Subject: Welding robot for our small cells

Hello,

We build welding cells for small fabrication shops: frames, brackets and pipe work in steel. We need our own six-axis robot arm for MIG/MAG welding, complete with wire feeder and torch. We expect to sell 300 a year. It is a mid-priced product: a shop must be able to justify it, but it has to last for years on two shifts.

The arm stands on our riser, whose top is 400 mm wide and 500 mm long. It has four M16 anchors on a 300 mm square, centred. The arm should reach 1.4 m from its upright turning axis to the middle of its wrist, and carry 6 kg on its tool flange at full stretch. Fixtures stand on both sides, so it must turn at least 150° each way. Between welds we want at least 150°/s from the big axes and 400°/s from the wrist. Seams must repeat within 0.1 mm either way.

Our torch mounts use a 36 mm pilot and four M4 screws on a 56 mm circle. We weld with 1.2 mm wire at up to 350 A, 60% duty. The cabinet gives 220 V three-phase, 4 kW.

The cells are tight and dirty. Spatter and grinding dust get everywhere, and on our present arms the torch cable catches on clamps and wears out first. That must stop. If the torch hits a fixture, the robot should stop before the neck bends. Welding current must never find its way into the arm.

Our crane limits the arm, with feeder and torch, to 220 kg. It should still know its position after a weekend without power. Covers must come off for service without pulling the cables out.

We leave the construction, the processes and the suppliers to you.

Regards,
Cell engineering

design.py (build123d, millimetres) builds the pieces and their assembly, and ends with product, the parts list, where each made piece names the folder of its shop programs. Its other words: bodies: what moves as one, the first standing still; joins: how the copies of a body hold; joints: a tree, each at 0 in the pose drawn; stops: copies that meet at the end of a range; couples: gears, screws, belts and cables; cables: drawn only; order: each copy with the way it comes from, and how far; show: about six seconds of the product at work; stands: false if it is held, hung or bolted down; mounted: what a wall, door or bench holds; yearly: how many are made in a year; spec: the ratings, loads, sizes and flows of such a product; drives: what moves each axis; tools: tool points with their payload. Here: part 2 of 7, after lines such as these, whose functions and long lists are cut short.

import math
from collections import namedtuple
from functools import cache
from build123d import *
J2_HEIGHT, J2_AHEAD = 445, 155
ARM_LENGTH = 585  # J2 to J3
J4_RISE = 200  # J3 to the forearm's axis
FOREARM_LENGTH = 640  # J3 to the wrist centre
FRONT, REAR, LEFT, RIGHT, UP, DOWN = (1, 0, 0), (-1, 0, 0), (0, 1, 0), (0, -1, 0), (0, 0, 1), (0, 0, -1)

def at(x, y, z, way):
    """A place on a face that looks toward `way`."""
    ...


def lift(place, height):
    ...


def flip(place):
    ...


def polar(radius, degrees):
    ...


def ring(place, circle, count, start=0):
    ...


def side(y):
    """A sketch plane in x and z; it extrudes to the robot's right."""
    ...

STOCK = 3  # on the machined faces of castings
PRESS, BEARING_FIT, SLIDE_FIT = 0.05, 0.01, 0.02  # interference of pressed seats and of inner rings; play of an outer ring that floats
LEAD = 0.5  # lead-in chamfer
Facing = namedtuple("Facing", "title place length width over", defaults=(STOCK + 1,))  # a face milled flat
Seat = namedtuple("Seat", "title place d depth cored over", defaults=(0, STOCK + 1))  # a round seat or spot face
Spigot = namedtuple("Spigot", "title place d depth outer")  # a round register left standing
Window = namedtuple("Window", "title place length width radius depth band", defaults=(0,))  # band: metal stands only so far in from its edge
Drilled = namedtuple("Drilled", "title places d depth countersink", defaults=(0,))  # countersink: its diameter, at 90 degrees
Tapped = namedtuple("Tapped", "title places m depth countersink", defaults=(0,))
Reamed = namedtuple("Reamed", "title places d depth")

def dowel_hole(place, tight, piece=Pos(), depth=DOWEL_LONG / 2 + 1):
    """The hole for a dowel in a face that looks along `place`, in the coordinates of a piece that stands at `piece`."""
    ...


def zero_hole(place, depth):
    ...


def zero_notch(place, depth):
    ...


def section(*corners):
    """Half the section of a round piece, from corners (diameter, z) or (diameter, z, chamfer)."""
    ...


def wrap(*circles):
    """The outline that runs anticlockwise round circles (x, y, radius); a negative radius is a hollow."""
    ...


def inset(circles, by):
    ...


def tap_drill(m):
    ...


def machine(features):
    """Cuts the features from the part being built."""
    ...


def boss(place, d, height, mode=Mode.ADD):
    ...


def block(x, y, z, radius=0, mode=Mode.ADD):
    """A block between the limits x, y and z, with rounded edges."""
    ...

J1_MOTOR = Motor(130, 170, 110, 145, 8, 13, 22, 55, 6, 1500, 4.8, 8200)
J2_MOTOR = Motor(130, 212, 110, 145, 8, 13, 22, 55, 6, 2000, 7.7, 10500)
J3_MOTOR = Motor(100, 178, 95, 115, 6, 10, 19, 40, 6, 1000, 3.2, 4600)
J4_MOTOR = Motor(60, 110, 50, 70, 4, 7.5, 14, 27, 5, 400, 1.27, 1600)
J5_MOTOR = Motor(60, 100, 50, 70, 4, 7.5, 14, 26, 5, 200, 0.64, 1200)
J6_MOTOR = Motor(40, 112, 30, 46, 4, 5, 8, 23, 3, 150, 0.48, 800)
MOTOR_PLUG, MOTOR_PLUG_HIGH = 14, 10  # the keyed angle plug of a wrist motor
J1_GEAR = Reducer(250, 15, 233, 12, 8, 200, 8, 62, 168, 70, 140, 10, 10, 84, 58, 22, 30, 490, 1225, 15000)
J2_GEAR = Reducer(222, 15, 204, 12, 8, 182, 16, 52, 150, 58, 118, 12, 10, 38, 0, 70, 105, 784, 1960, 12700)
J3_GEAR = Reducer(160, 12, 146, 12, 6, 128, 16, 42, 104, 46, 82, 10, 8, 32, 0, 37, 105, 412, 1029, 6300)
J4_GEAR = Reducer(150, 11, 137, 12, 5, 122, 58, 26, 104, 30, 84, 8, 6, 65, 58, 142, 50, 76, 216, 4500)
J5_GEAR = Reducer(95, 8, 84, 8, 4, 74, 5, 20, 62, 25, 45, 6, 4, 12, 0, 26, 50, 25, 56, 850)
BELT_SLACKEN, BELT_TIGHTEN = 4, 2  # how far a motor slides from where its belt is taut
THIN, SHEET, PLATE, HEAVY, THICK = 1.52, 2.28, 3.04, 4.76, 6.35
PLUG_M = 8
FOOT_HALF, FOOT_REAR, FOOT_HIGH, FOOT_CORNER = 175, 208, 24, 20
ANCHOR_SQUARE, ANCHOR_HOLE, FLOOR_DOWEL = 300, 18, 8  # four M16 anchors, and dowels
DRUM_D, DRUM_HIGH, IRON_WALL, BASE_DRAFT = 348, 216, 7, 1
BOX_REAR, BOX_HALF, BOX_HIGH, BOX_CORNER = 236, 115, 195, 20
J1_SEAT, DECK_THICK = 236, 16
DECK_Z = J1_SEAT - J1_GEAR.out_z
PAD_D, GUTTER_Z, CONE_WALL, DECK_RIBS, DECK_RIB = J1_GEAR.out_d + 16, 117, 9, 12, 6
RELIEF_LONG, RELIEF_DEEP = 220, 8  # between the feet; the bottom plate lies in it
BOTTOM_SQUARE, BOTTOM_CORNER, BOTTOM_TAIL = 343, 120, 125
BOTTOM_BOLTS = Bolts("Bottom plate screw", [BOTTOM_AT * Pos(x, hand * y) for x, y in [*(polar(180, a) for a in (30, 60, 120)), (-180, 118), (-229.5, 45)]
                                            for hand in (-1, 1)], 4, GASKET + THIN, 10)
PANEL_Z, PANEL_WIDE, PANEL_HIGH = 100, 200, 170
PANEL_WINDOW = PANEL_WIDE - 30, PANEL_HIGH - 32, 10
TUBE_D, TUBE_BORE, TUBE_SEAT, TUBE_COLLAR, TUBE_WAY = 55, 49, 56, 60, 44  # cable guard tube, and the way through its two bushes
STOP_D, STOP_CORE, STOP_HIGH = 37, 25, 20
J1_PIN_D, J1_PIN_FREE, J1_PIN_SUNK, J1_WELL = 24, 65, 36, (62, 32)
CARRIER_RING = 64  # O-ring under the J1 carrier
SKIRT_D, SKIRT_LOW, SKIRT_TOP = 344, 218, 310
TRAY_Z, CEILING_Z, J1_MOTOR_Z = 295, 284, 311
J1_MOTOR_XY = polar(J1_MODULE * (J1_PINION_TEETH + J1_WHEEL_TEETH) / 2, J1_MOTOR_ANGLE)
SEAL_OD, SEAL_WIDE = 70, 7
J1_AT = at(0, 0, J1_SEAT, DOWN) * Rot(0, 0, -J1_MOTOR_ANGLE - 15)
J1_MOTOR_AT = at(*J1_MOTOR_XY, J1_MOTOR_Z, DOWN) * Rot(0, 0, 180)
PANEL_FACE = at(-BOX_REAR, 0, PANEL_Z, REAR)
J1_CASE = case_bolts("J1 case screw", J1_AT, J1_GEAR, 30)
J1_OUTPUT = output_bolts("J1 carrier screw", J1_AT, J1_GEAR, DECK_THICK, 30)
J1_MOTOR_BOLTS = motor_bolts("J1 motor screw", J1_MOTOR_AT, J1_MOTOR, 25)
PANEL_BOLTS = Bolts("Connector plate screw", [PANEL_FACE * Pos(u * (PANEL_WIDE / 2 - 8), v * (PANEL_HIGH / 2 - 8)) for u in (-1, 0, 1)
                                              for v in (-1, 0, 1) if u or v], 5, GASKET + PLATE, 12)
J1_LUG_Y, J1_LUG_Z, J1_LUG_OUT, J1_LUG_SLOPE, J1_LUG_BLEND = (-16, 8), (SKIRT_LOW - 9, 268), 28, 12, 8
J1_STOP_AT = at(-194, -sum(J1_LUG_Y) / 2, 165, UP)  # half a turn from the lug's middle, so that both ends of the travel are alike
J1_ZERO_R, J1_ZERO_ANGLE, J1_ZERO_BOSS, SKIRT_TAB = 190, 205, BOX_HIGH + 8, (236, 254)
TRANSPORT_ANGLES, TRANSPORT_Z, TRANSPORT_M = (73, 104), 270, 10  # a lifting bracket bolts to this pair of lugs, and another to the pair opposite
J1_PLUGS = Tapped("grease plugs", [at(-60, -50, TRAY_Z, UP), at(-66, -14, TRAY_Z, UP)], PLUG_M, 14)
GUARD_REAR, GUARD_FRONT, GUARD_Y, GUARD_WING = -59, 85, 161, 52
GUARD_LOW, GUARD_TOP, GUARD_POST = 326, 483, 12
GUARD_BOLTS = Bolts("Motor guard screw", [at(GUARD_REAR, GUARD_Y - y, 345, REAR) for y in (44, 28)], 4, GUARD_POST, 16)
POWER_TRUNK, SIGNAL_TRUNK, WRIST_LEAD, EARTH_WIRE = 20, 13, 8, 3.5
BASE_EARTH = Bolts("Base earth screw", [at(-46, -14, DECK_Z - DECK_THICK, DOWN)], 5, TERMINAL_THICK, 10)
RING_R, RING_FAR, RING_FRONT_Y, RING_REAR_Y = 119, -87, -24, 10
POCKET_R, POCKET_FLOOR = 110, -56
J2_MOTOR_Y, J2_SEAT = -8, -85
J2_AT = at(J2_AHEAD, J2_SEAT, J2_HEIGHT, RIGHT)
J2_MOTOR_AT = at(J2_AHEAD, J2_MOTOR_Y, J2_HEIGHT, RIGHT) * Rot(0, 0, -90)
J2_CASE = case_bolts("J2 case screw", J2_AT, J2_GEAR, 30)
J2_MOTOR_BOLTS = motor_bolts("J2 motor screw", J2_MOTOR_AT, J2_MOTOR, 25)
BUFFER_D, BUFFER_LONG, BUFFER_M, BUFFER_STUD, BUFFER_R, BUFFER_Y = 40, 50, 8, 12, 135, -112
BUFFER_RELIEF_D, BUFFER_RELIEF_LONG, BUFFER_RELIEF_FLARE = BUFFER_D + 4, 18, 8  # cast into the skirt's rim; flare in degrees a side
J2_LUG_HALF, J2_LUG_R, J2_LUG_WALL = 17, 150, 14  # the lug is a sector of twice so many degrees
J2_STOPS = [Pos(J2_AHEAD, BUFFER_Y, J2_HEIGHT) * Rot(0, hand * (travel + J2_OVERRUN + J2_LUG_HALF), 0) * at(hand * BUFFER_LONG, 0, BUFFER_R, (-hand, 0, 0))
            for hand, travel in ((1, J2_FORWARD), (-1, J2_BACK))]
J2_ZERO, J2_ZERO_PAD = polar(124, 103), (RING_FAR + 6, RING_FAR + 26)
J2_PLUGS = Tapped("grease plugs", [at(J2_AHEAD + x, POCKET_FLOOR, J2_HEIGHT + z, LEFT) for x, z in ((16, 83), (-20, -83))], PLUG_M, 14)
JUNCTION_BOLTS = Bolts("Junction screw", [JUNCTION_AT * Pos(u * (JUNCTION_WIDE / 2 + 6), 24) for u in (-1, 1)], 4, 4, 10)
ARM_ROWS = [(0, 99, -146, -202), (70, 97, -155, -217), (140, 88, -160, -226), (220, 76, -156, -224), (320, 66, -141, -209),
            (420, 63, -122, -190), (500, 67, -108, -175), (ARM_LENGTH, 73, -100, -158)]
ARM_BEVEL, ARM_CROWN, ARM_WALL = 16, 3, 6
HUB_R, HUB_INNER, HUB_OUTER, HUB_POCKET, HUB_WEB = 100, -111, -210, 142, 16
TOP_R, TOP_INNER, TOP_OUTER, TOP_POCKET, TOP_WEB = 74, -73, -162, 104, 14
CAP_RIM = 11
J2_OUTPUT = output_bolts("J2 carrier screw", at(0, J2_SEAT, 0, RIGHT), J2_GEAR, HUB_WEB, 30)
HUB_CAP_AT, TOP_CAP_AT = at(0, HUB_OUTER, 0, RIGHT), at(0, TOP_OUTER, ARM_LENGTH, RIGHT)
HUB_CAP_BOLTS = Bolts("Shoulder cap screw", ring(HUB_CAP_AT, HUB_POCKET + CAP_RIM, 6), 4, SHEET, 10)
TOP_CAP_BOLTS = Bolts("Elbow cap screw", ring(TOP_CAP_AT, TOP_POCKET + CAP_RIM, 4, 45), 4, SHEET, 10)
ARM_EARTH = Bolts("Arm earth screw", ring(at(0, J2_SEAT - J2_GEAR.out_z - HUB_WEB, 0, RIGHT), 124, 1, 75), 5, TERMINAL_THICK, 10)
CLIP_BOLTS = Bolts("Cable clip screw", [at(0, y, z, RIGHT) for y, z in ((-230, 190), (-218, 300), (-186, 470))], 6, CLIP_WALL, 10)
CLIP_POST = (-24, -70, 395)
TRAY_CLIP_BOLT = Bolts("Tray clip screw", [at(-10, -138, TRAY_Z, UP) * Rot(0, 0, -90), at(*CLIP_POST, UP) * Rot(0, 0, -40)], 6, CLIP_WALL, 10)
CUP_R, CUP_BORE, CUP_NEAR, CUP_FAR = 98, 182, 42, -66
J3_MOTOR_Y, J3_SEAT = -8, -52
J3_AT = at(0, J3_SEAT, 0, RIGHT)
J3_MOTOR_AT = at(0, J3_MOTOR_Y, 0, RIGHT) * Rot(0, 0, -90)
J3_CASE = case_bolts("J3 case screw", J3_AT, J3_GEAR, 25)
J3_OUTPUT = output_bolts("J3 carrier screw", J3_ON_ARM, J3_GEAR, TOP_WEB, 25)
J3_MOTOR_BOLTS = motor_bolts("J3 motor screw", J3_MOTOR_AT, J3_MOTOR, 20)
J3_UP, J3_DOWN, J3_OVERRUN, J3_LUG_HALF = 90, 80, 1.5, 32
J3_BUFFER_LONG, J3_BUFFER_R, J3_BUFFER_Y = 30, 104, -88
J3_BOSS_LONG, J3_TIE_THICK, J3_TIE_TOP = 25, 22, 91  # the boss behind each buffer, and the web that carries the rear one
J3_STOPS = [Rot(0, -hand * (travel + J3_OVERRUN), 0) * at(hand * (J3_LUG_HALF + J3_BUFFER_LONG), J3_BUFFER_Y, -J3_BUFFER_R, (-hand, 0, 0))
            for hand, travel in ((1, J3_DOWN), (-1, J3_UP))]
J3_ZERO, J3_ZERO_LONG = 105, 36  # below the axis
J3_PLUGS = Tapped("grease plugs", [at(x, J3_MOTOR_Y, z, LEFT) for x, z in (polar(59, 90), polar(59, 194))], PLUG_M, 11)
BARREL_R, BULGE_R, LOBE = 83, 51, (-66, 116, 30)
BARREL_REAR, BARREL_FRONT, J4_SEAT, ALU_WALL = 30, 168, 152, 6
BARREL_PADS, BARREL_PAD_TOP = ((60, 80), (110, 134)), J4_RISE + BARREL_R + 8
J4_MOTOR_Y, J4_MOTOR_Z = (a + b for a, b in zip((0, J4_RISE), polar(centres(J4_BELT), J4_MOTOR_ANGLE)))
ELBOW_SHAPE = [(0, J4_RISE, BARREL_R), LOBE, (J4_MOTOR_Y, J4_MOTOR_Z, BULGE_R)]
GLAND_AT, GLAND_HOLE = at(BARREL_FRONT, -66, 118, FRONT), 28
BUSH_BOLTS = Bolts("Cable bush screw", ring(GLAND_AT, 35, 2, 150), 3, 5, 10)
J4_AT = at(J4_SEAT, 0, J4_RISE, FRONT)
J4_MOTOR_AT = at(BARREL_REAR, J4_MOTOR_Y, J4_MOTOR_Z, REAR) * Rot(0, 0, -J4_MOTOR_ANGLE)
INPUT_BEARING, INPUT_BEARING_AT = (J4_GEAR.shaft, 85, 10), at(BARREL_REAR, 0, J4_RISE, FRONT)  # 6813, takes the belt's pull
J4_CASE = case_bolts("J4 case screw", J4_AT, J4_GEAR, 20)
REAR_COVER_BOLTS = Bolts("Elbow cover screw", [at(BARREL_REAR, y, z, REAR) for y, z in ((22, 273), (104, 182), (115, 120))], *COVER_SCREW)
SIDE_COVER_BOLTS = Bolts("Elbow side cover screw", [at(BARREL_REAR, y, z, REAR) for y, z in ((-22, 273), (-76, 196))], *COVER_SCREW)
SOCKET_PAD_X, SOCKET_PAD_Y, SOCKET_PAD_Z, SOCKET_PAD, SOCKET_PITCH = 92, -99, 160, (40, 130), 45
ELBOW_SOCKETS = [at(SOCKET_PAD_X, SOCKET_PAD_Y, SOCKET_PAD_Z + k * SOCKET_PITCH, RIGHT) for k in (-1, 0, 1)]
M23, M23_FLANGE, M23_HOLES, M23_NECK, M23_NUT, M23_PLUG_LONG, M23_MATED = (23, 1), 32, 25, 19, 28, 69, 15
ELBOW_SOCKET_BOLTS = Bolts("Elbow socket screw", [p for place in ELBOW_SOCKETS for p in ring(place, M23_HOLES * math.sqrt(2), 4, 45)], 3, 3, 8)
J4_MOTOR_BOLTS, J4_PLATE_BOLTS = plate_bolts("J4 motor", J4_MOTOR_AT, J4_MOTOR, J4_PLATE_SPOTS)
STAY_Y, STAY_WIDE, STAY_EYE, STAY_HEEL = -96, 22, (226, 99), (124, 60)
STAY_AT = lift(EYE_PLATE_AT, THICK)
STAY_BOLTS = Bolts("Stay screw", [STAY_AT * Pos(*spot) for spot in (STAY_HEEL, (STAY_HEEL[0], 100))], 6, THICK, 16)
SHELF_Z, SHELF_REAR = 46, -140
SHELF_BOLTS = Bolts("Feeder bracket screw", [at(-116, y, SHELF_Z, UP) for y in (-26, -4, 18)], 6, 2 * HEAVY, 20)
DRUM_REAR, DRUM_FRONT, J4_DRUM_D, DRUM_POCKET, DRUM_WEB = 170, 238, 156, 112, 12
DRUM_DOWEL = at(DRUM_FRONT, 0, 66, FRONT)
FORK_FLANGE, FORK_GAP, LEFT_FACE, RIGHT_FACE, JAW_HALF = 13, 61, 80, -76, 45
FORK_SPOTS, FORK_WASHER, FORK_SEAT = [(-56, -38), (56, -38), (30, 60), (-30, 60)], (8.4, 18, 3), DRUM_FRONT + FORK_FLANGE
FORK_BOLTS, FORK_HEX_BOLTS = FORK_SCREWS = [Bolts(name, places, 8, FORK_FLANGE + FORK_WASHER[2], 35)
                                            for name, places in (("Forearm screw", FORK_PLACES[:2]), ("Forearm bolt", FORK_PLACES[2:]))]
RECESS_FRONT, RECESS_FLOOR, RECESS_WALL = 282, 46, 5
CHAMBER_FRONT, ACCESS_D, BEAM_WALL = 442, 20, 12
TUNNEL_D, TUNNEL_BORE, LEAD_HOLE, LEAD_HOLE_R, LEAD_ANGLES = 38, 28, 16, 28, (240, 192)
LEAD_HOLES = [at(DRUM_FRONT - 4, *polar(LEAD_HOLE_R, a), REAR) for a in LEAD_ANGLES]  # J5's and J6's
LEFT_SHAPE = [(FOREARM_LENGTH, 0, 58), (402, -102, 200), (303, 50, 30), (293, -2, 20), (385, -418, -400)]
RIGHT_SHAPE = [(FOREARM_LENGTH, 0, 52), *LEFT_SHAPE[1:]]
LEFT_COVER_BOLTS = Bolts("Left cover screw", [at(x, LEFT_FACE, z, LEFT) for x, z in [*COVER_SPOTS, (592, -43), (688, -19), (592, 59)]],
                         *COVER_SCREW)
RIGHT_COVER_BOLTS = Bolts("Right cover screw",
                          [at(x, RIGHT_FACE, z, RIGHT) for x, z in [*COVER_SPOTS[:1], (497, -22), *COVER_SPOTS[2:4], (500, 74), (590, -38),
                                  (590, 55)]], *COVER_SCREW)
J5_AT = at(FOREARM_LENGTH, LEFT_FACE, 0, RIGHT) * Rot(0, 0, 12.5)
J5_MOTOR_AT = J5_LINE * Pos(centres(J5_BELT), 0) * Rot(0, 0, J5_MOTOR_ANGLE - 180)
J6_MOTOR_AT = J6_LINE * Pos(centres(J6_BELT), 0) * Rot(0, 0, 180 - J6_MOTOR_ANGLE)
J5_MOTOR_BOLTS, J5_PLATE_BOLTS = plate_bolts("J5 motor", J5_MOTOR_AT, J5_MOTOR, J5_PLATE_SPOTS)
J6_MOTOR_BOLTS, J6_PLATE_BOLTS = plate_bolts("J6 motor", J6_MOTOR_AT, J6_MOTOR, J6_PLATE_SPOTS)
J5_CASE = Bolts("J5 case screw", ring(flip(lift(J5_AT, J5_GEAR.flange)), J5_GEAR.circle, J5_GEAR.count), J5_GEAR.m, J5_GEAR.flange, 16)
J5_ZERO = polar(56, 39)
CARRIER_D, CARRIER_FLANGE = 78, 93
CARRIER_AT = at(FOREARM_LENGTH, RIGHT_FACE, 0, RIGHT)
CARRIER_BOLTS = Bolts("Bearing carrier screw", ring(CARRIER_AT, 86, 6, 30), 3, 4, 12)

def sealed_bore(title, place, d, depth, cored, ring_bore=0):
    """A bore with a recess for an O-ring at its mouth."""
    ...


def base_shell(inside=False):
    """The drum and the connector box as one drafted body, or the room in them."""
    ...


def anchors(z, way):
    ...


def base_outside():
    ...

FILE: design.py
@cache
def base_room():
    with BuildPart() as room:
        add(base_shell(inside=True))
        with BuildSketch(Plane(PANEL_FACE).offset(STOCK + 3)):  # connector window
            RectangleRounded(*PANEL_WINDOW)
        extrude(amount=-30)
        deck, gutter = DECK_Z - DECK_THICK - STOCK, GUTTER_Z - CONE_WALL
        apex = DECK_Z + STOCK + PAD_D / 2 - CONE_WALL * math.sqrt(2)
        revolve(section((0, deck), (2 * (apex - deck), deck), (2 * (apex - gutter), gutter), (DRUM_D - 14, gutter), (DRUM_D - 8, gutter + 4),
                        (DRUM_D - 8, DRUM_HIGH), (0, DRUM_HIGH)), Axis.Z, mode=Mode.SUBTRACT)
        for y in (-BOX_HALF, BOX_HALF):  # fills the corners between drum and box
            boss(at(-132, y, gutter + 5, UP), 40, BOX_HIGH - gutter, Mode.SUBTRACT)
        with BuildSketch(Plane(J1_STOP_AT).offset(-J1_PIN_SUNK - 2)):  # the stop pin's socket, tied to the drum
            add(wrap((0, 0, 21), (28, 0, 14)))
        extrude(amount=BOX_HIGH - gutter, mode=Mode.SUBTRACT)
        with BuildSketch(Plane(J1_STOP_AT).offset(-IRON_WALL - 1)):  # the walls of its well
            SlotOverall(*(size + 2 * IRON_WALL for size in J1_WELL), rotation=90)
        extrude(amount=BOX_HIGH - gutter, mode=Mode.SUBTRACT)
        block((-BOX_REAR, -DRUM_D / 2 + 12), (-26, 26), (PANEL_Z + PANEL_WINDOW[1] / 2 + 2, BOX_HIGH), 0, Mode.SUBTRACT)
    return room.part


DOWEL_HOLES = Drilled("dowel holes", [at(x, hand * y, FOOT_HIGH, UP) for x, y in ((162, 122), (-186, 140)) for hand in (-1, 1)], FLOOR_DOWEL,
                      FOOT_HIGH + STOCK + 1, FLOOR_DOWEL + 2 * LEAD)
DECK_HOLES = Tapped("clamping holes", ring(at(0, 0, GUTTER_Z, UP), 302, 6, 30), PLUG_M, CONE_WALL + 3)
J1_STOP_HOLE = Reamed("stop pin hole", [J1_STOP_AT], STOP_CORE, J1_PIN_SUNK + 3)
ANCHOR_WORK = [Drilled("anchor holes", anchors(FOOT_HIGH, UP), ANCHOR_HOLE, FOOT_HIGH + STOCK + 1, ANCHOR_HOLE + 2 * LEAD), DOWEL_HOLES, DECK_HOLES]
# The upright corners of the feet are chamfered: x, y, and the way that each points
FOOT_CORNERS = [(RELIEF_LONG / 2, FOOT_HALF, 135), (-RELIEF_LONG / 2, FOOT_HALF, 45), (-FOOT_REAR, BOTTOM_TAIL + 0.5, 225)]
BASE_WORK = [
    Facing("floor face", at(-31, 0, 0, DOWN), 430, 364),
    *[Window("relief between the feet", at(0, y * (FOOT_HALF - 4), 0, DOWN), RELIEF_LONG, 40, 10, RELIEF_DEEP) for y in (-1, 1)],
    Window("bottom plate recess", at(0, 0, 0, DOWN), BOTTOM_SQUARE + 1, BOTTOM_SQUARE + 1, BOTTOM_CORNER, RELIEF_DEEP, 24),
    Window("bottom plate recess", at(-BOX_REAR + 60, 0, 0, DOWN), 150, 2 * BOTTOM_TAIL + 1, 10, RELIEF_DEEP, 36),
    *[Window("chamfer on a foot's corner", Pos(x, hand * y) * Rot(0, 0, hand * outward) * at(8 - LEAD, 0, 0, DOWN), 16, 16, 5, RELIEF_DEEP)
      for x, y, outward in FOOT_CORNERS for hand in (-1, 1)],
    BOTTOM_BOLTS.tapped(),
    Seat("face for the carrier screws", at(0, 0, DECK_Z - DECK_THICK, DOWN), J1_GEAR.out_circle + 24, 0),
    Seat("J1 carrier seat", at(0, 0, DECK_Z + 3, UP), J1_GEAR.out_d, 3, 0, 0),
    *sealed_bore("guard tube bore", at(0, 0, DECK_Z, UP), TUBE_SEAT, DECK_THICK + 1, 0, CARRIER_RING),
    J1_OUTPUT.drilled(), zero_hole(at(*polar(J1_ZERO_R, J1_ZERO_ANGLE), J1_ZERO_BOSS, UP), 12), BASE_EARTH.tapped(),
    Facing("connector plate face", PANEL_FACE, 2 * BOX_HALF + 10, 220, STOCK + 3),
    PANEL_BOLTS.tapped(),
]


def make_base():
    with BuildPart() as base:
        add(base_outside())
        add(base_room(), mode=Mode.SUBTRACT)
        machine([*ANCHOR_WORK, *BASE_WORK, J1_STOP_HOLE])
    return base.part


@cache
def shoulder_ring():
    """The upright ring with its neck; its open side slopes from the front out to the rear."""
    with BuildPart() as shoulder:
        with BuildSketch(side(RING_REAR_Y)):
            add(wrap((J2_AHEAD, J2_HEIGHT, RING_R), (72, J2_HEIGHT + 42, 46), (36, TRAY_Z - 1, 10), (128, 250, 10), (212, 268, -64)))
        extrude(amount=RING_REAR_Y - RING_FAR)
        with BuildSketch(Plane.XY.offset(SKIRT_LOW)):
            with BuildLine():
                face = ThreePointArc((J2_AHEAD + RING_R + 1, RING_FRONT_Y), (J2_AHEAD + 68, J2_MOTOR_Y + STOCK - 1), (J2_AHEAD - 50, RING_REAR_Y + 1))
                Polyline(face @ 1, (J2_AHEAD - 50, 40), (J2_AHEAD + RING_R + 1, 40), face @ 0)
            make_face()
        extrude(amount=400, mode=Mode.SUBTRACT)
        fillet(shoulder.faces().sort_by(Axis.Y)[0].edges(), 4)
    return shoulder.part


def turret_neck():
    """The skirt flares out under the ring, and sweeps down to the tray on the motor's side."""
    with BuildPart() as neck:
        with BuildSketch(Plane.XZ):
            with BuildLine():
                flare = ThreePointArc((SKIRT_D / 2 - 1, 246), (SKIRT_D / 2 + 10, 300), (SKIRT_D / 2 + 42, 343))
                Polyline(flare @ 1, (SKIRT_D / 2 - 10, 343), (SKIRT_D / 2 - 10, 246), flare @ 0)
            make_face()
        revolve(axis=Axis.Z)
        with BuildSketch(Plane.YZ):
            with BuildLine():
                sweep_down = ThreePointArc((-8, 344), (8, 320), (42, SKIRT_TOP - 1))
                Polyline(sweep_down @ 1, (36, 240), (RING_FAR + 1, 240), (RING_FAR + 1, 344), sweep_down @ 0)
            make_face()
        extrude(amount=SKIRT_D, dir=FRONT, mode=Mode.INTERSECT)
    return neck.part


TRANSPORT_LUGS = [Rot(0, 0, angle + half) for half in (0, 180) for angle in TRANSPORT_ANGLES]


@cache
def turret_casting():
    pad = J2_MOTOR.frame + 6
    with BuildPart() as turret:
        revolve(section((0, SKIRT_LOW), (SKIRT_D, SKIRT_LOW, 2), (SKIRT_D, SKIRT_TOP, 2), (SKIRT_D - 14, SKIRT_TOP, 2), (SKIRT_D - 18, TRAY_Z, 3),
                        (0, TRAY_Z)), Axis.Z)
        add([shoulder_ring(), turret_neck()])
        with BuildSketch(side(POCKET_FLOOR - 14)):  # rib behind the ring
            add(wrap((44, J2_HEIGHT + 20, 8), (-34, TRAY_Z + 2, 8), (40, TRAY_Z + 2, 8)))
        extrude(amount=12)
        with BuildSketch(Plane.XY.offset(J1_MOTOR_Z + STOCK)):  # J1 motor pad
            with Locations(J1_MOTOR_XY):
                RectangleRounded(J1_MOTOR.frame - 2, J1_MOTOR.frame - 2, 10)
        extrude(amount=TRAY_Z - J1_MOTOR_Z - STOCK - 2)
        # pockets round the J2 motor
        with BuildSketch(side(RING_REAR_Y + 1)) as pockets:
            with Locations((J2_AHEAD, J2_HEIGHT)):
                Circle(POCKET_R)
                Rectangle(pad, pad, mode=Mode.SUBTRACT)
                with Locations((pad / 2 + 20, 60)):
                    Rectangle(58, 84, mode=Mode.SUBTRACT)
                with Locations((pad / 2, -pad / 2 + 4)):
                    Rectangle(pad, 8, mode=Mode.SUBTRACT)
                with Locations((-pad / 2, pad / 2 - 4)):
                    Rectangle(pad, 8, mode=Mode.SUBTRACT)
            fillet(pockets.vertices(), 5)
            # open toward the tray
            add(wrap((J2_AHEAD + 4, J2_HEIGHT - 92, 16), (40, J2_HEIGHT - 88, 16), (10, TRAY_Z + 14, 12), (J2_AHEAD - 30, TRAY_Z + 14, 12)))
        extrude(amount=RING_REAR_Y + 1 - POCKET_FLOOR, mode=Mode.SUBTRACT)
        with BuildSketch(side(J2_MOTOR_Y + STOCK)):
            with Locations((J2_AHEAD, J2_HEIGHT)):
                RectangleRounded(pad - 2, pad - 2, 8)
        extrude(amount=30)
        with BuildSketch(side(J2_MOTOR_Y + STOCK)):
            with Locations((J2_AHEAD, J2_HEIGHT)):
                Rectangle(pad + 6, pad + 6)
        extrude(amount=-30, mode=Mode.SUBTRACT)
        boss(at(J2_AHEAD + 84, -48, J2_HEIGHT + 42, LEFT), 24, 50, Mode.SUBTRACT)  # core hole
        block((GUARD_REAR - GUARD_POST, GUARD_REAR), (GUARD_Y - GUARD_WING, GUARD_Y - 20), (TRAY_Z - 4, 355), 2)  # post for the motor guard
        boss(at(*CLIP_POST, DOWN), 22, CLIP_POST[2] - TRAY_Z + 4)
        # cored rooms of the J2 reducer
        boss(at(J2_AHEAD, 0, J2_HEIGHT, RIGHT), J2_MOTOR.pilot - 2 * STOCK, 100, Mode.SUBTRACT)
        boss(lift(J2_MOTOR_AT, 7), J2_MOTOR.pilot + 2 * STOCK, 80, Mode.SUBTRACT)
        boss(lift(J2_AT, -J2_GEAR.back - 2), J2_GEAR.body - 2 * STOCK, 40, Mode.SUBTRACT)
        # seats of the J2 buffers: a boss on the skirt's rim, and a bracket behind the ring
        boss(flip(J2_STOPS[0]), BUFFER_D + 2, 36)
        with BuildSketch(side(BUFFER_Y + 6)):
            Polygon((64, TRAY_Z - 1), (108, TRAY_Z - 1), (104, TRAY_Z + 18), align=None)
        extrude(amount=12)
        seat = J2_STOPS[1].position
        with BuildSketch(Plane.YZ.offset(seat.X - 10)):
            edge = BUFFER_Y - BUFFER_D / 2 + 4
            Polygon((RING_FAR + 12, seat.Z - 4), (edge, seat.Z - 4), (edge, seat.Z - 26), (RING_FAR + 12, seat.Z - 100), align=None)
        extrude(amount=29, dir=FRONT)
        boss(flip(J2_STOPS[1]), BUFFER_D + 2, 20)
        with BuildSketch(Plane(J2_STOPS[0])):  # the rim is relieved, so that the forward buffer screws home on its whole foot
            Circle(BUFFER_RELIEF_D / 2)
        extrude(amount=BUFFER_RELIEF_LONG, taper=-BUFFER_RELIEF_FLARE, mode=Mode.SUBTRACT)
        with BuildSketch(side(RING_FAR)):  # the J2 motor's leads pass through the neck
            add(wrap((52, 312, 10), (100, 310, 8), (48, 352, 8)))
        extrude(amount=RING_FAR - RING_REAR_Y - 1, mode=Mode.SUBTRACT)
        # underside: the skirt, and the boss of the J1 reducer
        rim = J1_GEAR.od + 4
        revolve(section((rim, SKIRT_LOW - 1), (SKIRT_D - 2 * IRON_WALL, SKIRT_LOW - 1), (SKIRT_D - 2 * IRON_WALL, CEILING_Z + 2, 5),
                        (rim - 26, CEILING_Z + 2, 5),
                        (rim - 26, J1_SEAT + 36), (rim, J1_SEAT + 24)), Axis.Z, mode=Mode.SUBTRACT)
        boss(at(0, 0, J1_SEAT - STOCK, DOWN), rim + 2, 40, Mode.SUBTRACT)
        boss(at(*J1_MOTOR_XY, J1_SEAT + 16, UP), 68, TRAY_Z - J1_SEAT - 20)
        revolve(section((0, SKIRT_LOW), (J1_GEAR.body - 2 * STOCK, SKIRT_LOW), (J1_GEAR.body - 2 * STOCK, J1_SEAT + 11),
                        (J1_GEAR.body + 4, J1_SEAT + 16),
                        (J1_GEAR.body + 4, CEILING_Z, 5), (0, CEILING_Z)), Axis.Z, mode=Mode.SUBTRACT)
        boss(at(*J1_MOTOR_XY, J1_SEAT + 10, UP), 54, 90, Mode.SUBTRACT)  # room for the pinion
        # the J1 stop lug; behind it the skirt is thickened, and two ribs tie it to the reducer's boss
        with BuildSketch(side(J1_LUG_Y[1])):
            (low, high), root, tip = J1_LUG_Z, SKIRT_D / 2 - 0.8, SKIRT_D / 2 + J1_LUG_OUT
            Polygon((root, SKIRT_LOW + 3), (root + 3, low), (tip, low), (tip, high - J1_LUG_SLOPE), (root, high), align=None)
        stop_lug = extrude(amount=J1_LUG_Y[1] - J1_LUG_Y[0], mode=Mode.PRIVATE)
        add(stop_lug.solid().fillet(3, stop_lug.faces().sort_by(Axis.X)[-1].edges()))
        with BuildSketch(Plane.XY.offset(SKIRT_LOW)):  # blends at its root
            with Locations((SKIRT_D / 2, sum(J1_LUG_Y) / 2)):
                Rectangle(2 * J1_LUG_BLEND - 4, J1_LUG_Y[1] - J1_LUG_Y[0] + 2 * J1_LUG_BLEND - 2)
            with Locations([(SKIRT_D / 2 + J1_LUG_BLEND - 1, y + hand * J1_LUG_BLEND) for y, hand in zip(J1_LUG_Y, (-1, 1))]):
                Circle(J1_LUG_BLEND + 0.2, mode=Mode.SUBTRACT)
        extrude(amount=high - SKIRT_LOW - 4)
        with BuildSketch(Plane.XY.offset(SKIRT_LOW)):
            Circle(SKIRT_D / 2 - 3)
            with Locations((SKIRT_D / 2 - 18, 0)):
                Rectangle(20, SKIRT_D, align=(Align.MIN, Align.CENTER), mode=Mode.INTERSECT)
        extrude(amount=CEILING_Z + 3 - SKIRT_LOW)
        for y in J1_LUG_Y:
            with BuildSketch(side(y + 4)):
                Polygon((rim / 2 + 6, SKIRT_LOW + 1), (SKIRT_D / 2 - 12, SKIRT_LOW + 1), (SKIRT_D / 2 - 12, CEILING_Z + 3), (rim / 2 - 16, CEILING_Z + 3),
                        (rim / 2 - 16, J1_SEAT + 4), (rim / 2 + 6, J1_SEAT + 4), align=None)
            extrude(amount=8)
        # the transport lugs with three ribs between the near pair, the lug for the zero pin, and a tab with a pointer
        with BuildPart(mode=Mode.PRIVATE) as lug:
            block((SKIRT_D / 2 - 5, SKIRT_D / 2 + 5), (-17, 17), (TRANSPORT_Z - 17, TRANSPORT_Z + 17), 2)
            with BuildSketch(Plane(at(SKIRT_D / 2, 0, TRANSPORT_Z, FRONT))):
                RectangleRounded(26, 29, 7)
            extrude(amount=18)
        add([lug.part.moved(place) for place in TRANSPORT_LUGS])
        with BuildPart(mode=Mode.PRIVATE) as zero:
            block((SKIRT_D / 2 - 4, J1_ZERO_R + 9), (-9, 9), SKIRT_TAB, 2)
        add(zero.part.rotate(Axis.Z, J1_ZERO_ANGLE))
        with BuildPart(mode=Mode.PRIVATE) as mark:
            block((SKIRT_D / 2 - 3, SKIRT_D / 2 + 2), (-2, 2), (264, 278))
        with PolarLocations(0, 3, start_angle=85, angular_range=12):
            add(mark.part)
        with BuildPart(mode=Mode.PRIVATE) as tab:
            block((SKIRT_D / 2 - 4, SKIRT_D / 2 + 32), (-6, 6), SKIRT_TAB, 2)
            boss(at(SKIRT_D / 2 + 18, 0, SKIRT_TAB[0], DOWN), 5, 3)
        add(tab.part.rotate(Axis.Z, 135))
        block((J2_AHEAD - 44, J2_AHEAD - 16), J2_ZERO_PAD, (J2_HEIGHT + 104, J2_HEIGHT + RING_R + 10), 3)  # pad on top of the ring
        block((J2_AHEAD + pad / 2 - 4, J2_AHEAD + pad / 2 + 12), (POCKET_FLOOR - 4, -30), (J2_HEIGHT - 64, J2_HEIGHT + 22), 3)  # step in the front pocket
    return turret.part


TRANSPORT_HOLES = [place * at(SKIRT_D / 2 + 18, 0, TRANSPORT_Z, FRONT) for place in TRANSPORT_LUGS]
TURRET_WORK = [
    Seat("J1 case face", J1_AT, J1_GEAR.od + 10, 0, J1_GEAR.body - 8),
    Seat("J1 case pilot", J1_AT, J1_GEAR.body, 14, J1_GEAR.body - 8, 0),
    Seat("lip seal bore", at(0, 0, CEILING_Z, DOWN), SEAL_OD, SEAL_WIDE + 0.5, 0, 0),
    Seat("guard tube passage", at(0, 0, CEILING_Z + SEAL_WIDE + 0.5, DOWN), TUBE_D + 2, 6, 0, 0),
    J1_CASE.tapped(), zero_hole(at(*polar(J1_ZERO_R, J1_ZERO_ANGLE), SKIRT_TAB[0], DOWN), SKIRT_TAB[1] - SKIRT_TAB[0] + 1),
    Window("J1 motor face", at(*J1_MOTOR_XY, J1_MOTOR_Z + STOCK, UP), J1_MOTOR.frame, J1_MOTOR.frame, 5, STOCK),
    *sealed_bore("J1 motor pilot", flip(J1_MOTOR_AT), J1_MOTOR.pilot, 7, 50),
    J1_MOTOR_BOLTS.tapped(), J1_PLUGS, JUNCTION_BOLTS.tapped(),
    Seat("J2 flange seat", lift(J2_AT, J2_SEAT - RING_FAR), J2_GEAR.od + 1, J2_SEAT - RING_FAR, J2_GEAR.body - 8, 0),
    Seat("J2 case pilot", J2_AT, J2_GEAR.body, J2_GEAR.back + 2, J2_GEAR.body - 8, 0),
    J2_CASE.tapped(), zero_hole(at(J2_AHEAD + J2_ZERO[0], J2_ZERO_PAD[0], J2_HEIGHT + J2_ZERO[1], RIGHT), J2_ZERO_PAD[1] - J2_ZERO_PAD[0] + 1),
    Window("J2 motor face", lift(flip(J2_MOTOR_AT), STOCK), J2_MOTOR.frame + 9, J2_MOTOR.frame + 9, 10, STOCK),
    *sealed_bore("J2 motor pilot", flip(J2_MOTOR_AT), J2_MOTOR.pilot, 8, J2_MOTOR.pilot - 8),
    J2_MOTOR_BOLTS.tapped(), J2_PLUGS,
]
TRAY_HOLES = Tapped("clamping holes", [at(*polar(148, a), TRAY_Z, UP) for a in (45, 128, 155, 215, 245, 290)], PLUG_M, 12)
TRANSPORT_WORK = [Tapped("transport threads", TRANSPORT_HOLES, TRANSPORT_M, 14, TRANSPORT_M + 2 * LEAD), TRAY_HOLES,
                  GUARD_BOLTS.drilled_from_heads(), TRAY_CLIP_BOLT.tapped(12), Tapped("buffer threads", J2_STOPS, BUFFER_M, BUFFER_STUD + 3)]


def make_turret():
    with BuildPart() as turret:
        add(turret_casting())
        machine(TURRET_WORK + TRANSPORT_WORK)
    return turret.part

def arm_loft(wall=0):
    """The beam of the lower arm: a bevelled section, crowned along its middle."""
    with BuildPart() as beam:
        for z, half, inner, outer in ARM_ROWS:
            half, inner, outer, bevel = half - wall, inner - wall, outer + wall, ARM_BEVEL - 0.6 * wall
            flank = [(half - bevel, outer + ARM_CROWN), (half, outer + ARM_CROWN + bevel), (half, inner - ARM_CROWN - bevel),
                     (half - bevel, inner - ARM_CROWN)]
            with BuildSketch(Plane.XY.offset(z)):
                Polygon((0, outer), *flank, (0, inner), *[(-x, y) for x, y in flank[::-1]], align=None)
        loft()
    return beam.part


def web_hole(gear):
    return gear.out_circle - 3 * gear.out_m


def j2_lug(y, inner, wall=0):
    """The sector that meets the J2 buffers, from the radius `inner` outward, or the pocket in it."""
    with BuildSketch(side(y), mode=Mode.PRIVATE) as sector:
        with Locations((0, wall / math.sin(math.radians(J2_LUG_HALF)))):
            Polygon((0, 0), polar(2 * J2_LUG_R, 90 - J2_LUG_HALF), polar(2 * J2_LUG_R, 90 + J2_LUG_HALF), align=None)
        Circle(J2_LUG_R - 0.7 * wall, mode=Mode.INTERSECT)
        Circle(inner, mode=Mode.SUBTRACT)
        fillet(sector.vertices(), 3)
    return sector.sketch


@cache
def arm_casting():
    hub_seat, top_seat = -J2_SEAT + J2_GEAR.out_z, -J3_SEAT + J3_GEAR.out_z
    hub, top = at(0, 0, 0, RIGHT), at(0, 0, ARM_LENGTH, RIGHT)
    with BuildPart() as hub_body:
        revolve(section((0, -HUB_INNER), (2 * HUB_R, -HUB_INNER, 2), (2 * HUB_R, 182), (HUB_POCKET + 2 * CAP_RIM + 2, STOCK - HUB_OUTER),
                        (0, STOCK - HUB_OUTER)), Axis.Z)
    with BuildPart() as top_body:
        revolve(section((0, -TOP_INNER), (2 * TOP_R, -TOP_INNER, 2), (2 * TOP_R, 138), (TOP_POCKET + 2 * CAP_RIM + 2, STOCK - TOP_OUTER),
                        (0, STOCK - TOP_OUTER)), Axis.Z)
    with BuildPart() as room:  # the cable way through the beam
        add(arm_loft(ARM_WALL))
        boss(hub, 2 * HUB_R - 4, hub_seat + HUB_WEB + 4, Mode.SUBTRACT)
        boss(top, 2 * TOP_R - 4, top_seat + TOP_WEB + 4, Mode.SUBTRACT)
        boss(lift(hub, -HUB_OUTER - 15), 2 * HUB_R - 16, 30, Mode.SUBTRACT)
        boss(lift(top, -TOP_OUTER - 15), 2 * TOP_R - 2, 30, Mode.SUBTRACT)
    with BuildPart() as arm:
        add(arm_loft())
        add([hub_body.part.moved(hub), top_body.part.moved(top)])
        # the J2 stop lug grows out of hub and beam, and reaches over the reducer's screws
        extrude(j2_lug(HUB_INNER - 3, HUB_R - 5), amount=62, dir=RIGHT)
        extrude(j2_lug(RING_FAR - 6, J2_GEAR.od / 2 + 3), amount=30, dir=RIGHT)
        extrude(j2_lug(RING_FAR - 6, HUB_R + 3, J2_LUG_WALL), amount=60, dir=RIGHT, mode=Mode.SUBTRACT)
        block((-J3_LUG_HALF, J3_LUG_HALF), (-116, TOP_INNER + 1), (ARM_LENGTH - 126, ARM_LENGTH - 92), 5)  # J3 stop lug
        for x in (-24, 16):  # its ribs to the upper hub
            block((x, x + 8), (-112, TOP_INNER - 5), (ARM_LENGTH - 98, ARM_LENGTH - TOP_R + 8))
        boss(Pos(0, 0, ARM_LENGTH) * Rot(0, -10, 0) * at(TOP_R - 4, -92, 0, FRONT), 20, 7)  # pad on the upper hub
        for degrees, y in ((40, -128), (-12, -122)):  # pads on the hub
            boss(Rot(0, -degrees, 0) * at(HUB_R - 4, y, 0, FRONT), 20, 10 if degrees > 0 else 6)
        for place in CLIP_BOLTS.places:
            boss(flip(place), 22, 14)
        add(room.part, mode=Mode.SUBTRACT)
        for place, gear, seat, web, pocket in ((hub, J2_GEAR, hub_seat, HUB_WEB, HUB_POCKET), (top, J3_GEAR, top_seat, TOP_WEB, TOP_POCKET)):
            boss(place, gear.body + 6, seat - STOCK, Mode.SUBTRACT)
            boss(lift(place, seat + web + STOCK), pocket, 100, Mode.SUBTRACT)
            boss(place, web_hole(gear), 200, Mode.SUBTRACT)
    return arm.part


CLAMP_SPOTS = [(-22, 156, -160, -226), (-38, 156, -160, -226), (-18, 426, -120, -189), (-36, 426, -121, -188)]  # x, z, and y of both faces
CLAMP_HOLE, CLAMP_HOLES = 7, [at(x, y, z, way) for x, z, *faces in CLAMP_SPOTS for y, way in zip(faces, (LEFT, RIGHT))]
ARM_CLAMP_WORK = [Drilled("clamp holes", CLAMP_HOLES, CLAMP_HOLE, 13), CLIP_BOLTS.tapped(16)]
ARM_WORK = [
    Seat("J2 carrier seat", at(0, J2_SEAT - J2_GEAR.out_z + STOCK, 0, LEFT), J2_GEAR.out_d, STOCK, web_hole(J2_GEAR), 0),
    Seat("J3 carrier seat", at(0, J3_SEAT - J3_GEAR.out_z + STOCK, ARM_LENGTH, LEFT), J3_GEAR.out_d, STOCK, web_hole(J3_GEAR), 0),
    J2_OUTPUT.drilled(), J3_OUTPUT.drilled(),
    zero_hole(at(J2_ZERO[0], RING_FAR - 6, J2_ZERO[1], LEFT), 12), zero_hole(at(0, TOP_INNER + 1, ARM_LENGTH - J3_ZERO, LEFT), 12),
    Seat("shoulder cap face", HUB_CAP_AT, HUB_POCKET + 2 * CAP_RIM + 8, 0, HUB_POCKET - 4, STOCK + 10),
    Seat("elbow cap face", TOP_CAP_AT, TOP_POCKET + 2 * CAP_RIM + 8, 0, TOP_POCKET - 4, STOCK + 10),
    Seat("face for the J2 screws", at(0, J2_SEAT - J2_GEAR.out_z - HUB_WEB, 0, RIGHT), HUB_POCKET - 4, 0, web_hole(J2_GEAR)),
    Seat("face for the J3 screws", at(0, J3_SEAT - J3_GEAR.out_z - TOP_WEB, ARM_LENGTH, RIGHT), TOP_POCKET - 4, 0, web_hole(J3_GEAR)),
    HUB_CAP_BOLTS.tapped(), TOP_CAP_BOLTS.tapped(),
]


def make_lower_arm():
    with BuildPart() as arm:
        add(arm_casting())
        machine([*ARM_CLAMP_WORK, *ARM_WORK, ARM_EARTH.tapped()])
    return arm.part


def motor_window(place, motor, plug_angle, depth):
    """The opening through which a wrist motor goes in with its plug on, and in which it slides."""
    with BuildSketch(Plane(place).offset(STOCK + 1)) as window:
        RectangleRounded(motor.frame + 2 * BELT_SLACKEN + 1, motor.frame + 4, 6)
        with PolarLocations(motor.frame / 2, 1, plug_angle):
            RectangleRounded(2 * (MOTOR_PLUG_HIGH + 2 + BELT_TIGHTEN * (not plug_angle)), MOTOR_PLUG + WRIST_LEAD + 2 * BELT_SLACKEN, 4)
    extrude(window.sketch, amount=-depth - STOCK - 1, mode=Mode.SUBTRACT)


def elbow_body(wall=0):
    """Barrel, motor bulge and cable lobe; the bulge's front corner slopes back."""
    with BuildPart() as body:
        with BuildSketch(Plane.YZ.offset(BARREL_REAR + (12 if wall else -STOCK))):
            add(wrap(*inset(ELBOW_SHAPE, wall)))
        extrude(amount=J4_SEAT - 24 - BARREL_REAR if wall else BARREL_FRONT - BARREL_REAR + STOCK)
        if not wall:
            with BuildSketch(Plane.XY):
                Polygon((BARREL_FRONT + 1, 84), (BARREL_FRONT + 1, 130), (BARREL_FRONT - 24, 130), align=None)
            extrude(amount=300, mode=Mode.SUBTRACT)
    return body.part


@cache
def elbow_casting():
    with BuildPart() as neck:
        with BuildSketch(side(CUP_NEAR)):
            add(wrap((0, 0, CUP_R), (135, CUP_R - 10, 10)))
        extrude(amount=CUP_NEAR - CUP_FAR)
        fillet(neck.edges().filter_by(Axis.Y, reverse=True), 2.5)
    with BuildPart() as trough:  # lightens the cup's floor round the motor
        revolve(section((148, 0), (CUP_BORE, 0), (CUP_BORE, 46, 3), (J3_GEAR.od + 2, 46, 3), (J3_GEAR.od + 2, 32), (148, 24)), Axis.Z)
    with BuildPart() as elbow:
        add([elbow_body(), neck.part])
        # shelf for the feeder, on two ribs
        block((SHELF_REAR + 10, -70), (CUP_FAR + 2, 30), (SHELF_Z - 18, SHELF_Z + STOCK), 3)
        block((SHELF_REAR + 12, -70), (20, 28), (-54, SHELF_Z - 4), 2)
        block((SHELF_REAR + 14, -70), (CUP_FAR + 4, CUP_FAR + 12), (0, SHELF_Z - 4), 2)
        for hand, place in zip((1, -1), J3_STOPS):  # seats of the J3 buffers; each flares toward the cup at its root
            with BuildSketch(Plane(place)):
                root = sorted(hand * across for across in (BUFFER_D / 2 - 2, -BUFFER_D))
                add(wrap((0, 0, BUFFER_D / 2 + 1), *[(CUP_FAR + 3 - J3_BUFFER_Y, across, 3) for across in root]))
            extrude(amount=-J3_BOSS_LONG)
        with BuildSketch(side(CUP_FAR)):  # ties the rear seat to cup and shelf
            add(wrap((0, J3_TIE_TOP - CUP_R + 20, CUP_R - 20), *[(SHELF_REAR + 20, z, 8) for z in (J3_TIE_TOP - 8, SHELF_Z - 6)]))
        extrude(amount=-J3_TIE_THICK)
        with BuildSketch(Plane(STAY_AT)):  # the front seat is relieved for the stay's heel
            add(wrap(*[(*spot, STAY_WIDE / 2 + 1) for spot in spots(STAY_BOLTS, STAY_AT)]))
        extrude(amount=2 * THICK, mode=Mode.SUBTRACT)
        for place in STAY_BOLTS.places:
            boss(flip(place), 22, CUP_FAR + 6 - place.position.Y)
        with BuildSketch(Plane(ELBOW_SOCKETS[1]).offset(STOCK)):
            RectangleRounded(*SOCKET_PAD, 5)
        extrude(amount=-24)
        boss(at(0, CUP_FAR, -J3_ZERO, LEFT), 22, J3_ZERO_LONG)  # for the zero pin
        boss(Rot(0, 56, 0) * at(CUP_R - 4, -16, 0, FRONT), 24, 6)  # pad under the cup
        for along in BARREL_PADS:  # pads on the barrel
            block(along, (-12, 12), (J4_RISE + BARREL_R - 4, BARREL_PAD_TOP), 3)
        with BuildSketch(Plane((128, -40, 47), x_dir=LEFT, z_dir=(2.25, 0, -1)).offset(1)):  # recess in the neck's front
            RectangleRounded(20, 30, 4)
        extrude(amount=-3.5, taper=15, mode=Mode.SUBTRACT)
        # J3: motor cup and reducer room
        boss(at(0, J3_MOTOR_Y + STOCK, 0, LEFT), CUP_BORE, CUP_NEAR - J3_MOTOR_Y, Mode.SUBTRACT)
        add(trough.part.moved(at(0, 0, 0, RIGHT)), mode=Mode.SUBTRACT)
        boss(at(0, 0, 0, RIGHT), J3_MOTOR.pilot - 2 * STOCK, 80, Mode.SUBTRACT)
        boss(lift(J3_AT, -J3_GEAR.back - 2), J3_GEAR.body - 2 * STOCK, 40, Mode.SUBTRACT)
        boss(lift(J3_AT, STOCK), J3_GEAR.od - 4, 20, Mode.SUBTRACT)
        boss(at(106, CUP_NEAR, 52, RIGHT), 22, 40, Mode.SUBTRACT)  # core hole
        with BuildSketch(Plane.YZ.offset(70)):  # slot for the J3 motor's leads
            with Locations((8, 12)):
                SlotOverall(104, 20, rotation=90)
        extrude(amount=80, mode=Mode.SUBTRACT)
        # J4: motor and reducer room, with the openings in its rear wall
        add(elbow_body(ALU_WALL), mode=Mode.SUBTRACT)
        motor_window(J4_MOTOR_AT, J4_MOTOR, 90, J4_MOTOR.length + 3)
        boss(at(0, 0, J4_RISE, FRONT), INPUT_BEARING[1] - 2 * STOCK, 60, Mode.SUBTRACT)
        with BuildSketch(Plane(ELBOW_SOCKETS[1]).offset(-10)):  # behind the sockets' pad
            RectangleRounded(*(size - 2 * ALU_WALL for size in SOCKET_PAD), 4)
        extrude(amount=-18, mode=Mode.SUBTRACT)
        boss(at(100, 0, J4_RISE, FRONT), J4_GEAR.body - 2 * STOCK, 80, Mode.SUBTRACT)
        boss(lift(J4_AT, STOCK), J4_GEAR.od - 4, 30, Mode.SUBTRACT)
        boss(flip(lift(GLAND_AT, -10)), 36, 30, Mode.SUBTRACT)
    return elbow.part


ELBOW_WORK = [
    Seat("J3 flange seat", lift(J3_AT, J3_SEAT - CUP_FAR), J3_GEAR.od + 1, J3_SEAT - CUP_FAR, J3_GEAR.body - 8, 0),
    Seat("J3 case pilot", J3_AT, J3_GEAR.body, J3_GEAR.back + 2, J3_GEAR.body - 8, 0),
    J3_CASE.tapped(), STAY_BOLTS.tapped(16), zero_hole(at(0, CUP_FAR, -J3_ZERO, RIGHT), J3_ZERO_LONG + 1),
    Window("socket pad", lift(ELBOW_SOCKETS[1], STOCK), *(size + 4 for size in SOCKET_PAD), 7, STOCK),
    *[Seat("socket hole", place, M23_NECK + 1, 11) for place in ELBOW_SOCKETS], ELBOW_SOCKET_BOLTS.tapped(),
    Seat("J3 motor face", flip(J3_MOTOR_AT), 146, 0, J3_MOTOR.pilot - 8),
    *sealed_bore("J3 motor pilot", flip(J3_MOTOR_AT), J3_MOTOR.pilot, J3_MOTOR_Y - J3_SEAT - J3_GEAR.back - 1, J3_MOTOR.pilot - 8),
    J3_MOTOR_BOLTS.tapped(), J3_PLUGS, Drilled("grease passages", J3_PLUGS.places, tap_drill(PLUG_M), 27),
    Seat("J4 flange seat", lift(J4_AT, BARREL_FRONT - J4_SEAT), J4_GEAR.od + 1, BARREL_FRONT - J4_SEAT, J4_GEAR.body - 8, 0),
    Seat("J4 case pilot", J4_AT, J4_GEAR.body, 13, J4_GEAR.body - 8, 0),
    J4_CASE.tapped(), Seat("gland hole", GLAND_AT, GLAND_HOLE, 11, 0, 0), BUSH_BOLTS.tapped(),
    zero_notch(at(BARREL_FRONT, 0, J4_RISE + BARREL_R - 3, FRONT), 3),
    Facing("cover face", at(BARREL_REAR, 15, 195, REAR), 236, 192),
    Window("cover face, under the motor", at(BARREL_REAR - STOCK, J4_MOTOR_Y, J4_MOTOR_Z - BULGE_R + 2, REAR), 48, 16, 5, STOCK),
    Seat("J4 bearing seat", flip(INPUT_BEARING_AT), INPUT_BEARING[1] + SLIDE_FIT, 13, INPUT_BEARING[1] - 8, 0),
    REAR_COVER_BOLTS.tapped(), SIDE_COVER_BOLTS.tapped(), J4_PLATE_BOLTS.tapped(),
    Window("feeder shelf", at(SHELF_REAR + 13, 7.5, SHELF_Z + STOCK, UP), 60, 93, 5, STOCK),
    SHELF_BOLTS.tapped(),
]
ELBOW_HOLES = [Tapped("buffer threads", J3_STOPS, BUFFER_M, BUFFER_STUD + 2, BUFFER_M + 2 * LEAD)]


def make_elbow_housing():
    with BuildPart() as elbow:
        add(elbow_casting())
        machine(ELBOW_WORK + ELBOW_HOLES)
    return elbow.part


# a straight driver's way to the upper bolts
ACCESS_PLUGS = [at(x, y, z, way) for x, way in ((RECESS_FRONT, REAR), (CHAMBER_FRONT, FRONT)) for y, z in FORK_SPOTS[2:]]


def forearm_room():
    """The motor chamber and the hollow of the jaw, less the tunnel and the walls of the recess."""
    rear = FORK_SEAT + 5
    chamber = wrap((CHAMBER_FRONT - 16, 80, 10), (400, 77, 14), (rear, 68, 4), (rear, -6, 4), (376, -3, 5), (CHAMBER_FRONT - 12, 31, 6))
    with BuildPart() as room:
        with BuildSketch(side(FORK_GAP - 5)):
            add(chamber)
        extrude(amount=2 * FORK_GAP - 10)
        with BuildSketch(side(LEFT_FACE - BEAM_WALL)):
            add(chamber)
            add(wrap(*inset(LEFT_SHAPE, BEAM_WALL)), mode=Mode.INTERSECT)
        extrude(amount=LEFT_FACE - RIGHT_FACE - 2 * BEAM_WALL)
        with BuildSketch(side(JAW_HALF - ALU_WALL)):
            add(wrap((rear, -48, 4), (306, -42, 12), (360, -6, 6), (rear, -4, 4)))
        extrude(amount=2 * (JAW_HALF - ALU_WALL))
        boss(at(DRUM_FRONT, 0, 0, FRONT), TUNNEL_D, CHAMBER_FRONT - DRUM_FRONT, Mode.SUBTRACT)
        block((DRUM_FRONT, RECESS_FRONT + RECESS_WALL), (RIGHT_FACE, LEFT_FACE), (RECESS_FLOOR - RECESS_WALL, 100), 5, Mode.SUBTRACT)
    return room.part


@cache
def forearm_casting():
    with BuildPart() as fork:
        for shape, inner, outer in ((LEFT_SHAPE, FORK_GAP, LEFT_FACE + STOCK), (RIGHT_SHAPE, -FORK_GAP, RIGHT_FACE - STOCK)):
            with BuildSketch(side(inner)):
                add(wrap(*shape))
            extrude(amount=inner - outer)
        # the motor chamber between the beams, and the jaw under the cable way
        with BuildSketch(side(FORK_GAP + 1)):
            add(wrap((CHAMBER_FRONT - 16, 79, 16), (400, 76, 20), (DRUM_FRONT + 14, 68, 10), (DRUM_FRONT + 12, -8, 8), (378, -4, 10),
                     (CHAMBER_FRONT - 12, 30, 12)))
        extrude(amount=2 * FORK_GAP + 2)
        with BuildSketch(side(JAW_HALF)):
            add(wrap((DRUM_FRONT + 10, -52, 6), (308, -42, 18), (392, 4, 8), (DRUM_FRONT + 10, 0, 6)))
        jaw = extrude(amount=2 * JAW_HALF, mode=Mode.PRIVATE)
        add(jaw.solid().fillet(4, jaw.edges().filter_by(Axis.Y, reverse=True)))
        with BuildSketch(Plane.YZ.offset(DRUM_FRONT - 4)):  # flange to the J4 drum
            add(wrap((*FORK_SPOTS[0], 13), (0, 0, 64), (*FORK_SPOTS[1], 13), (50, 40, 13), (30, 62, 14), (-30, 62, 14), (-50, 40, 13)))
        flange = extrude(amount=FORK_FLANGE + STOCK + 4, mode=Mode.PRIVATE)
        add(flange.solid().chamfer(STOCK + 1, None, flange.edges().group_by(Axis.X)[-1]))  # the screws' seats run out on it
        block((284, 320), (41, 46), (-46, -24), 2)  # rating plate pad
        boss(at(FOREARM_LENGTH + J5_ZERO[0], RIGHT_FACE + 2, J5_ZERO[1], LEFT), 14, -FORK_GAP - RIGHT_FACE - 2)  # for the zero pin
        add(forearm_room(), mode=Mode.SUBTRACT)
        block((FORK_SEAT + STOCK, RECESS_FRONT), (6 - FORK_GAP, FORK_GAP - 6), (RECESS_FLOOR, 100), 2, Mode.SUBTRACT)
        boss(at(DRUM_FRONT - 10, 0, 0, FRONT), TUNNEL_BORE, 230, Mode.SUBTRACT)
        for place in ACCESS_PLUGS:
            boss(flip(lift(place, 1)), ACCESS_D, 10, Mode.SUBTRACT)
        motor_window(J5_MOTOR_AT, J5_MOTOR, 0, 28)
        motor_window(J6_MOTOR_AT, J6_MOTOR, 90, 28)
        for face, way in ((LEFT_FACE + STOCK, 1), (RIGHT_FACE - STOCK, -1)):  # the beams are trays under the belts
            with BuildSketch(side(face)):
                add(wrap((560, 10, 28), (482, 26, 32)))
            extrude(amount=face - way * (FORK_GAP + ALU_WALL), mode=Mode.SUBTRACT)
        boss(at(FOREARM_LENGTH, 0, 0, LEFT), J5_GEAR.body - 2 * STOCK, 100, Mode.SUBTRACT)
        boss(at(FOREARM_LENGTH, 0, 0, RIGHT), CARRIER_D - 2 * STOCK, 100, Mode.SUBTRACT)
    return fork.part


FOREARM_WORK = [
    Facing("left cover face", at(486, LEFT_FACE, 20, LEFT), 440, 168),
    Seat("J5 flange seat", flip(J5_AT), J5_GEAR.od + 0.6, J5_GEAR.flange, J5_GEAR.body - 8, 0),
    Seat("J5 case pilot", flip(lift(J5_AT, J5_GEAR.flange)), J5_GEAR.body, 12, J5_GEAR.body - 8, 0),
    J5_CASE.tapped(13), J5_PLATE_BOLTS.tapped(), LEFT_COVER_BOLTS.tapped(),
    Facing("right cover face", at(486, RIGHT_FACE, 20, RIGHT), 440, 168),
    Seat("bearing carrier bore", CARRIER_AT, CARRIER_D, 16, CARRIER_D - 8, 0),
    CARRIER_BOLTS.tapped(), J6_PLATE_BOLTS.tapped(), RIGHT_COVER_BOLTS.tapped(),
    zero_hole(at(FOREARM_LENGTH + J5_ZERO[0], RIGHT_FACE, J5_ZERO[1], RIGHT), -FORK_GAP - RIGHT_FACE + 1),
    Spigot("J4 drum register", at(DRUM_FRONT - 4, 0, 0, REAR), DRUM_POCKET - 0.1, 4, 176),
    *[bolts.drilled() for bolts in FORK_SCREWS], dowel_hole(flip(DRUM_DOWEL), False),
    *[Seat("lead hole", place, LEAD_HOLE, FORK_FLANGE + 6, 0, 1) for place in LEAD_HOLES],
    *[Window("seat for a lower screw", at(FORK_SEAT + 8, hand * (JAW_HALF + 25), FORK_SPOTS[0][1] - 5, (0, hand, 0)), 16, 44, 7.5, 24)
      for hand in (1, -1)],
    Window("seat for the upper bolts", at(FORK_SEAT + 8, 0, RECESS_FLOOR + 36, UP), 16, 96, 7.5, 33),
]


def make_forearm():
    with BuildPart() as fork:
        add(forearm_casting())
        machine(FOREARM_WORK)
    return fork.part
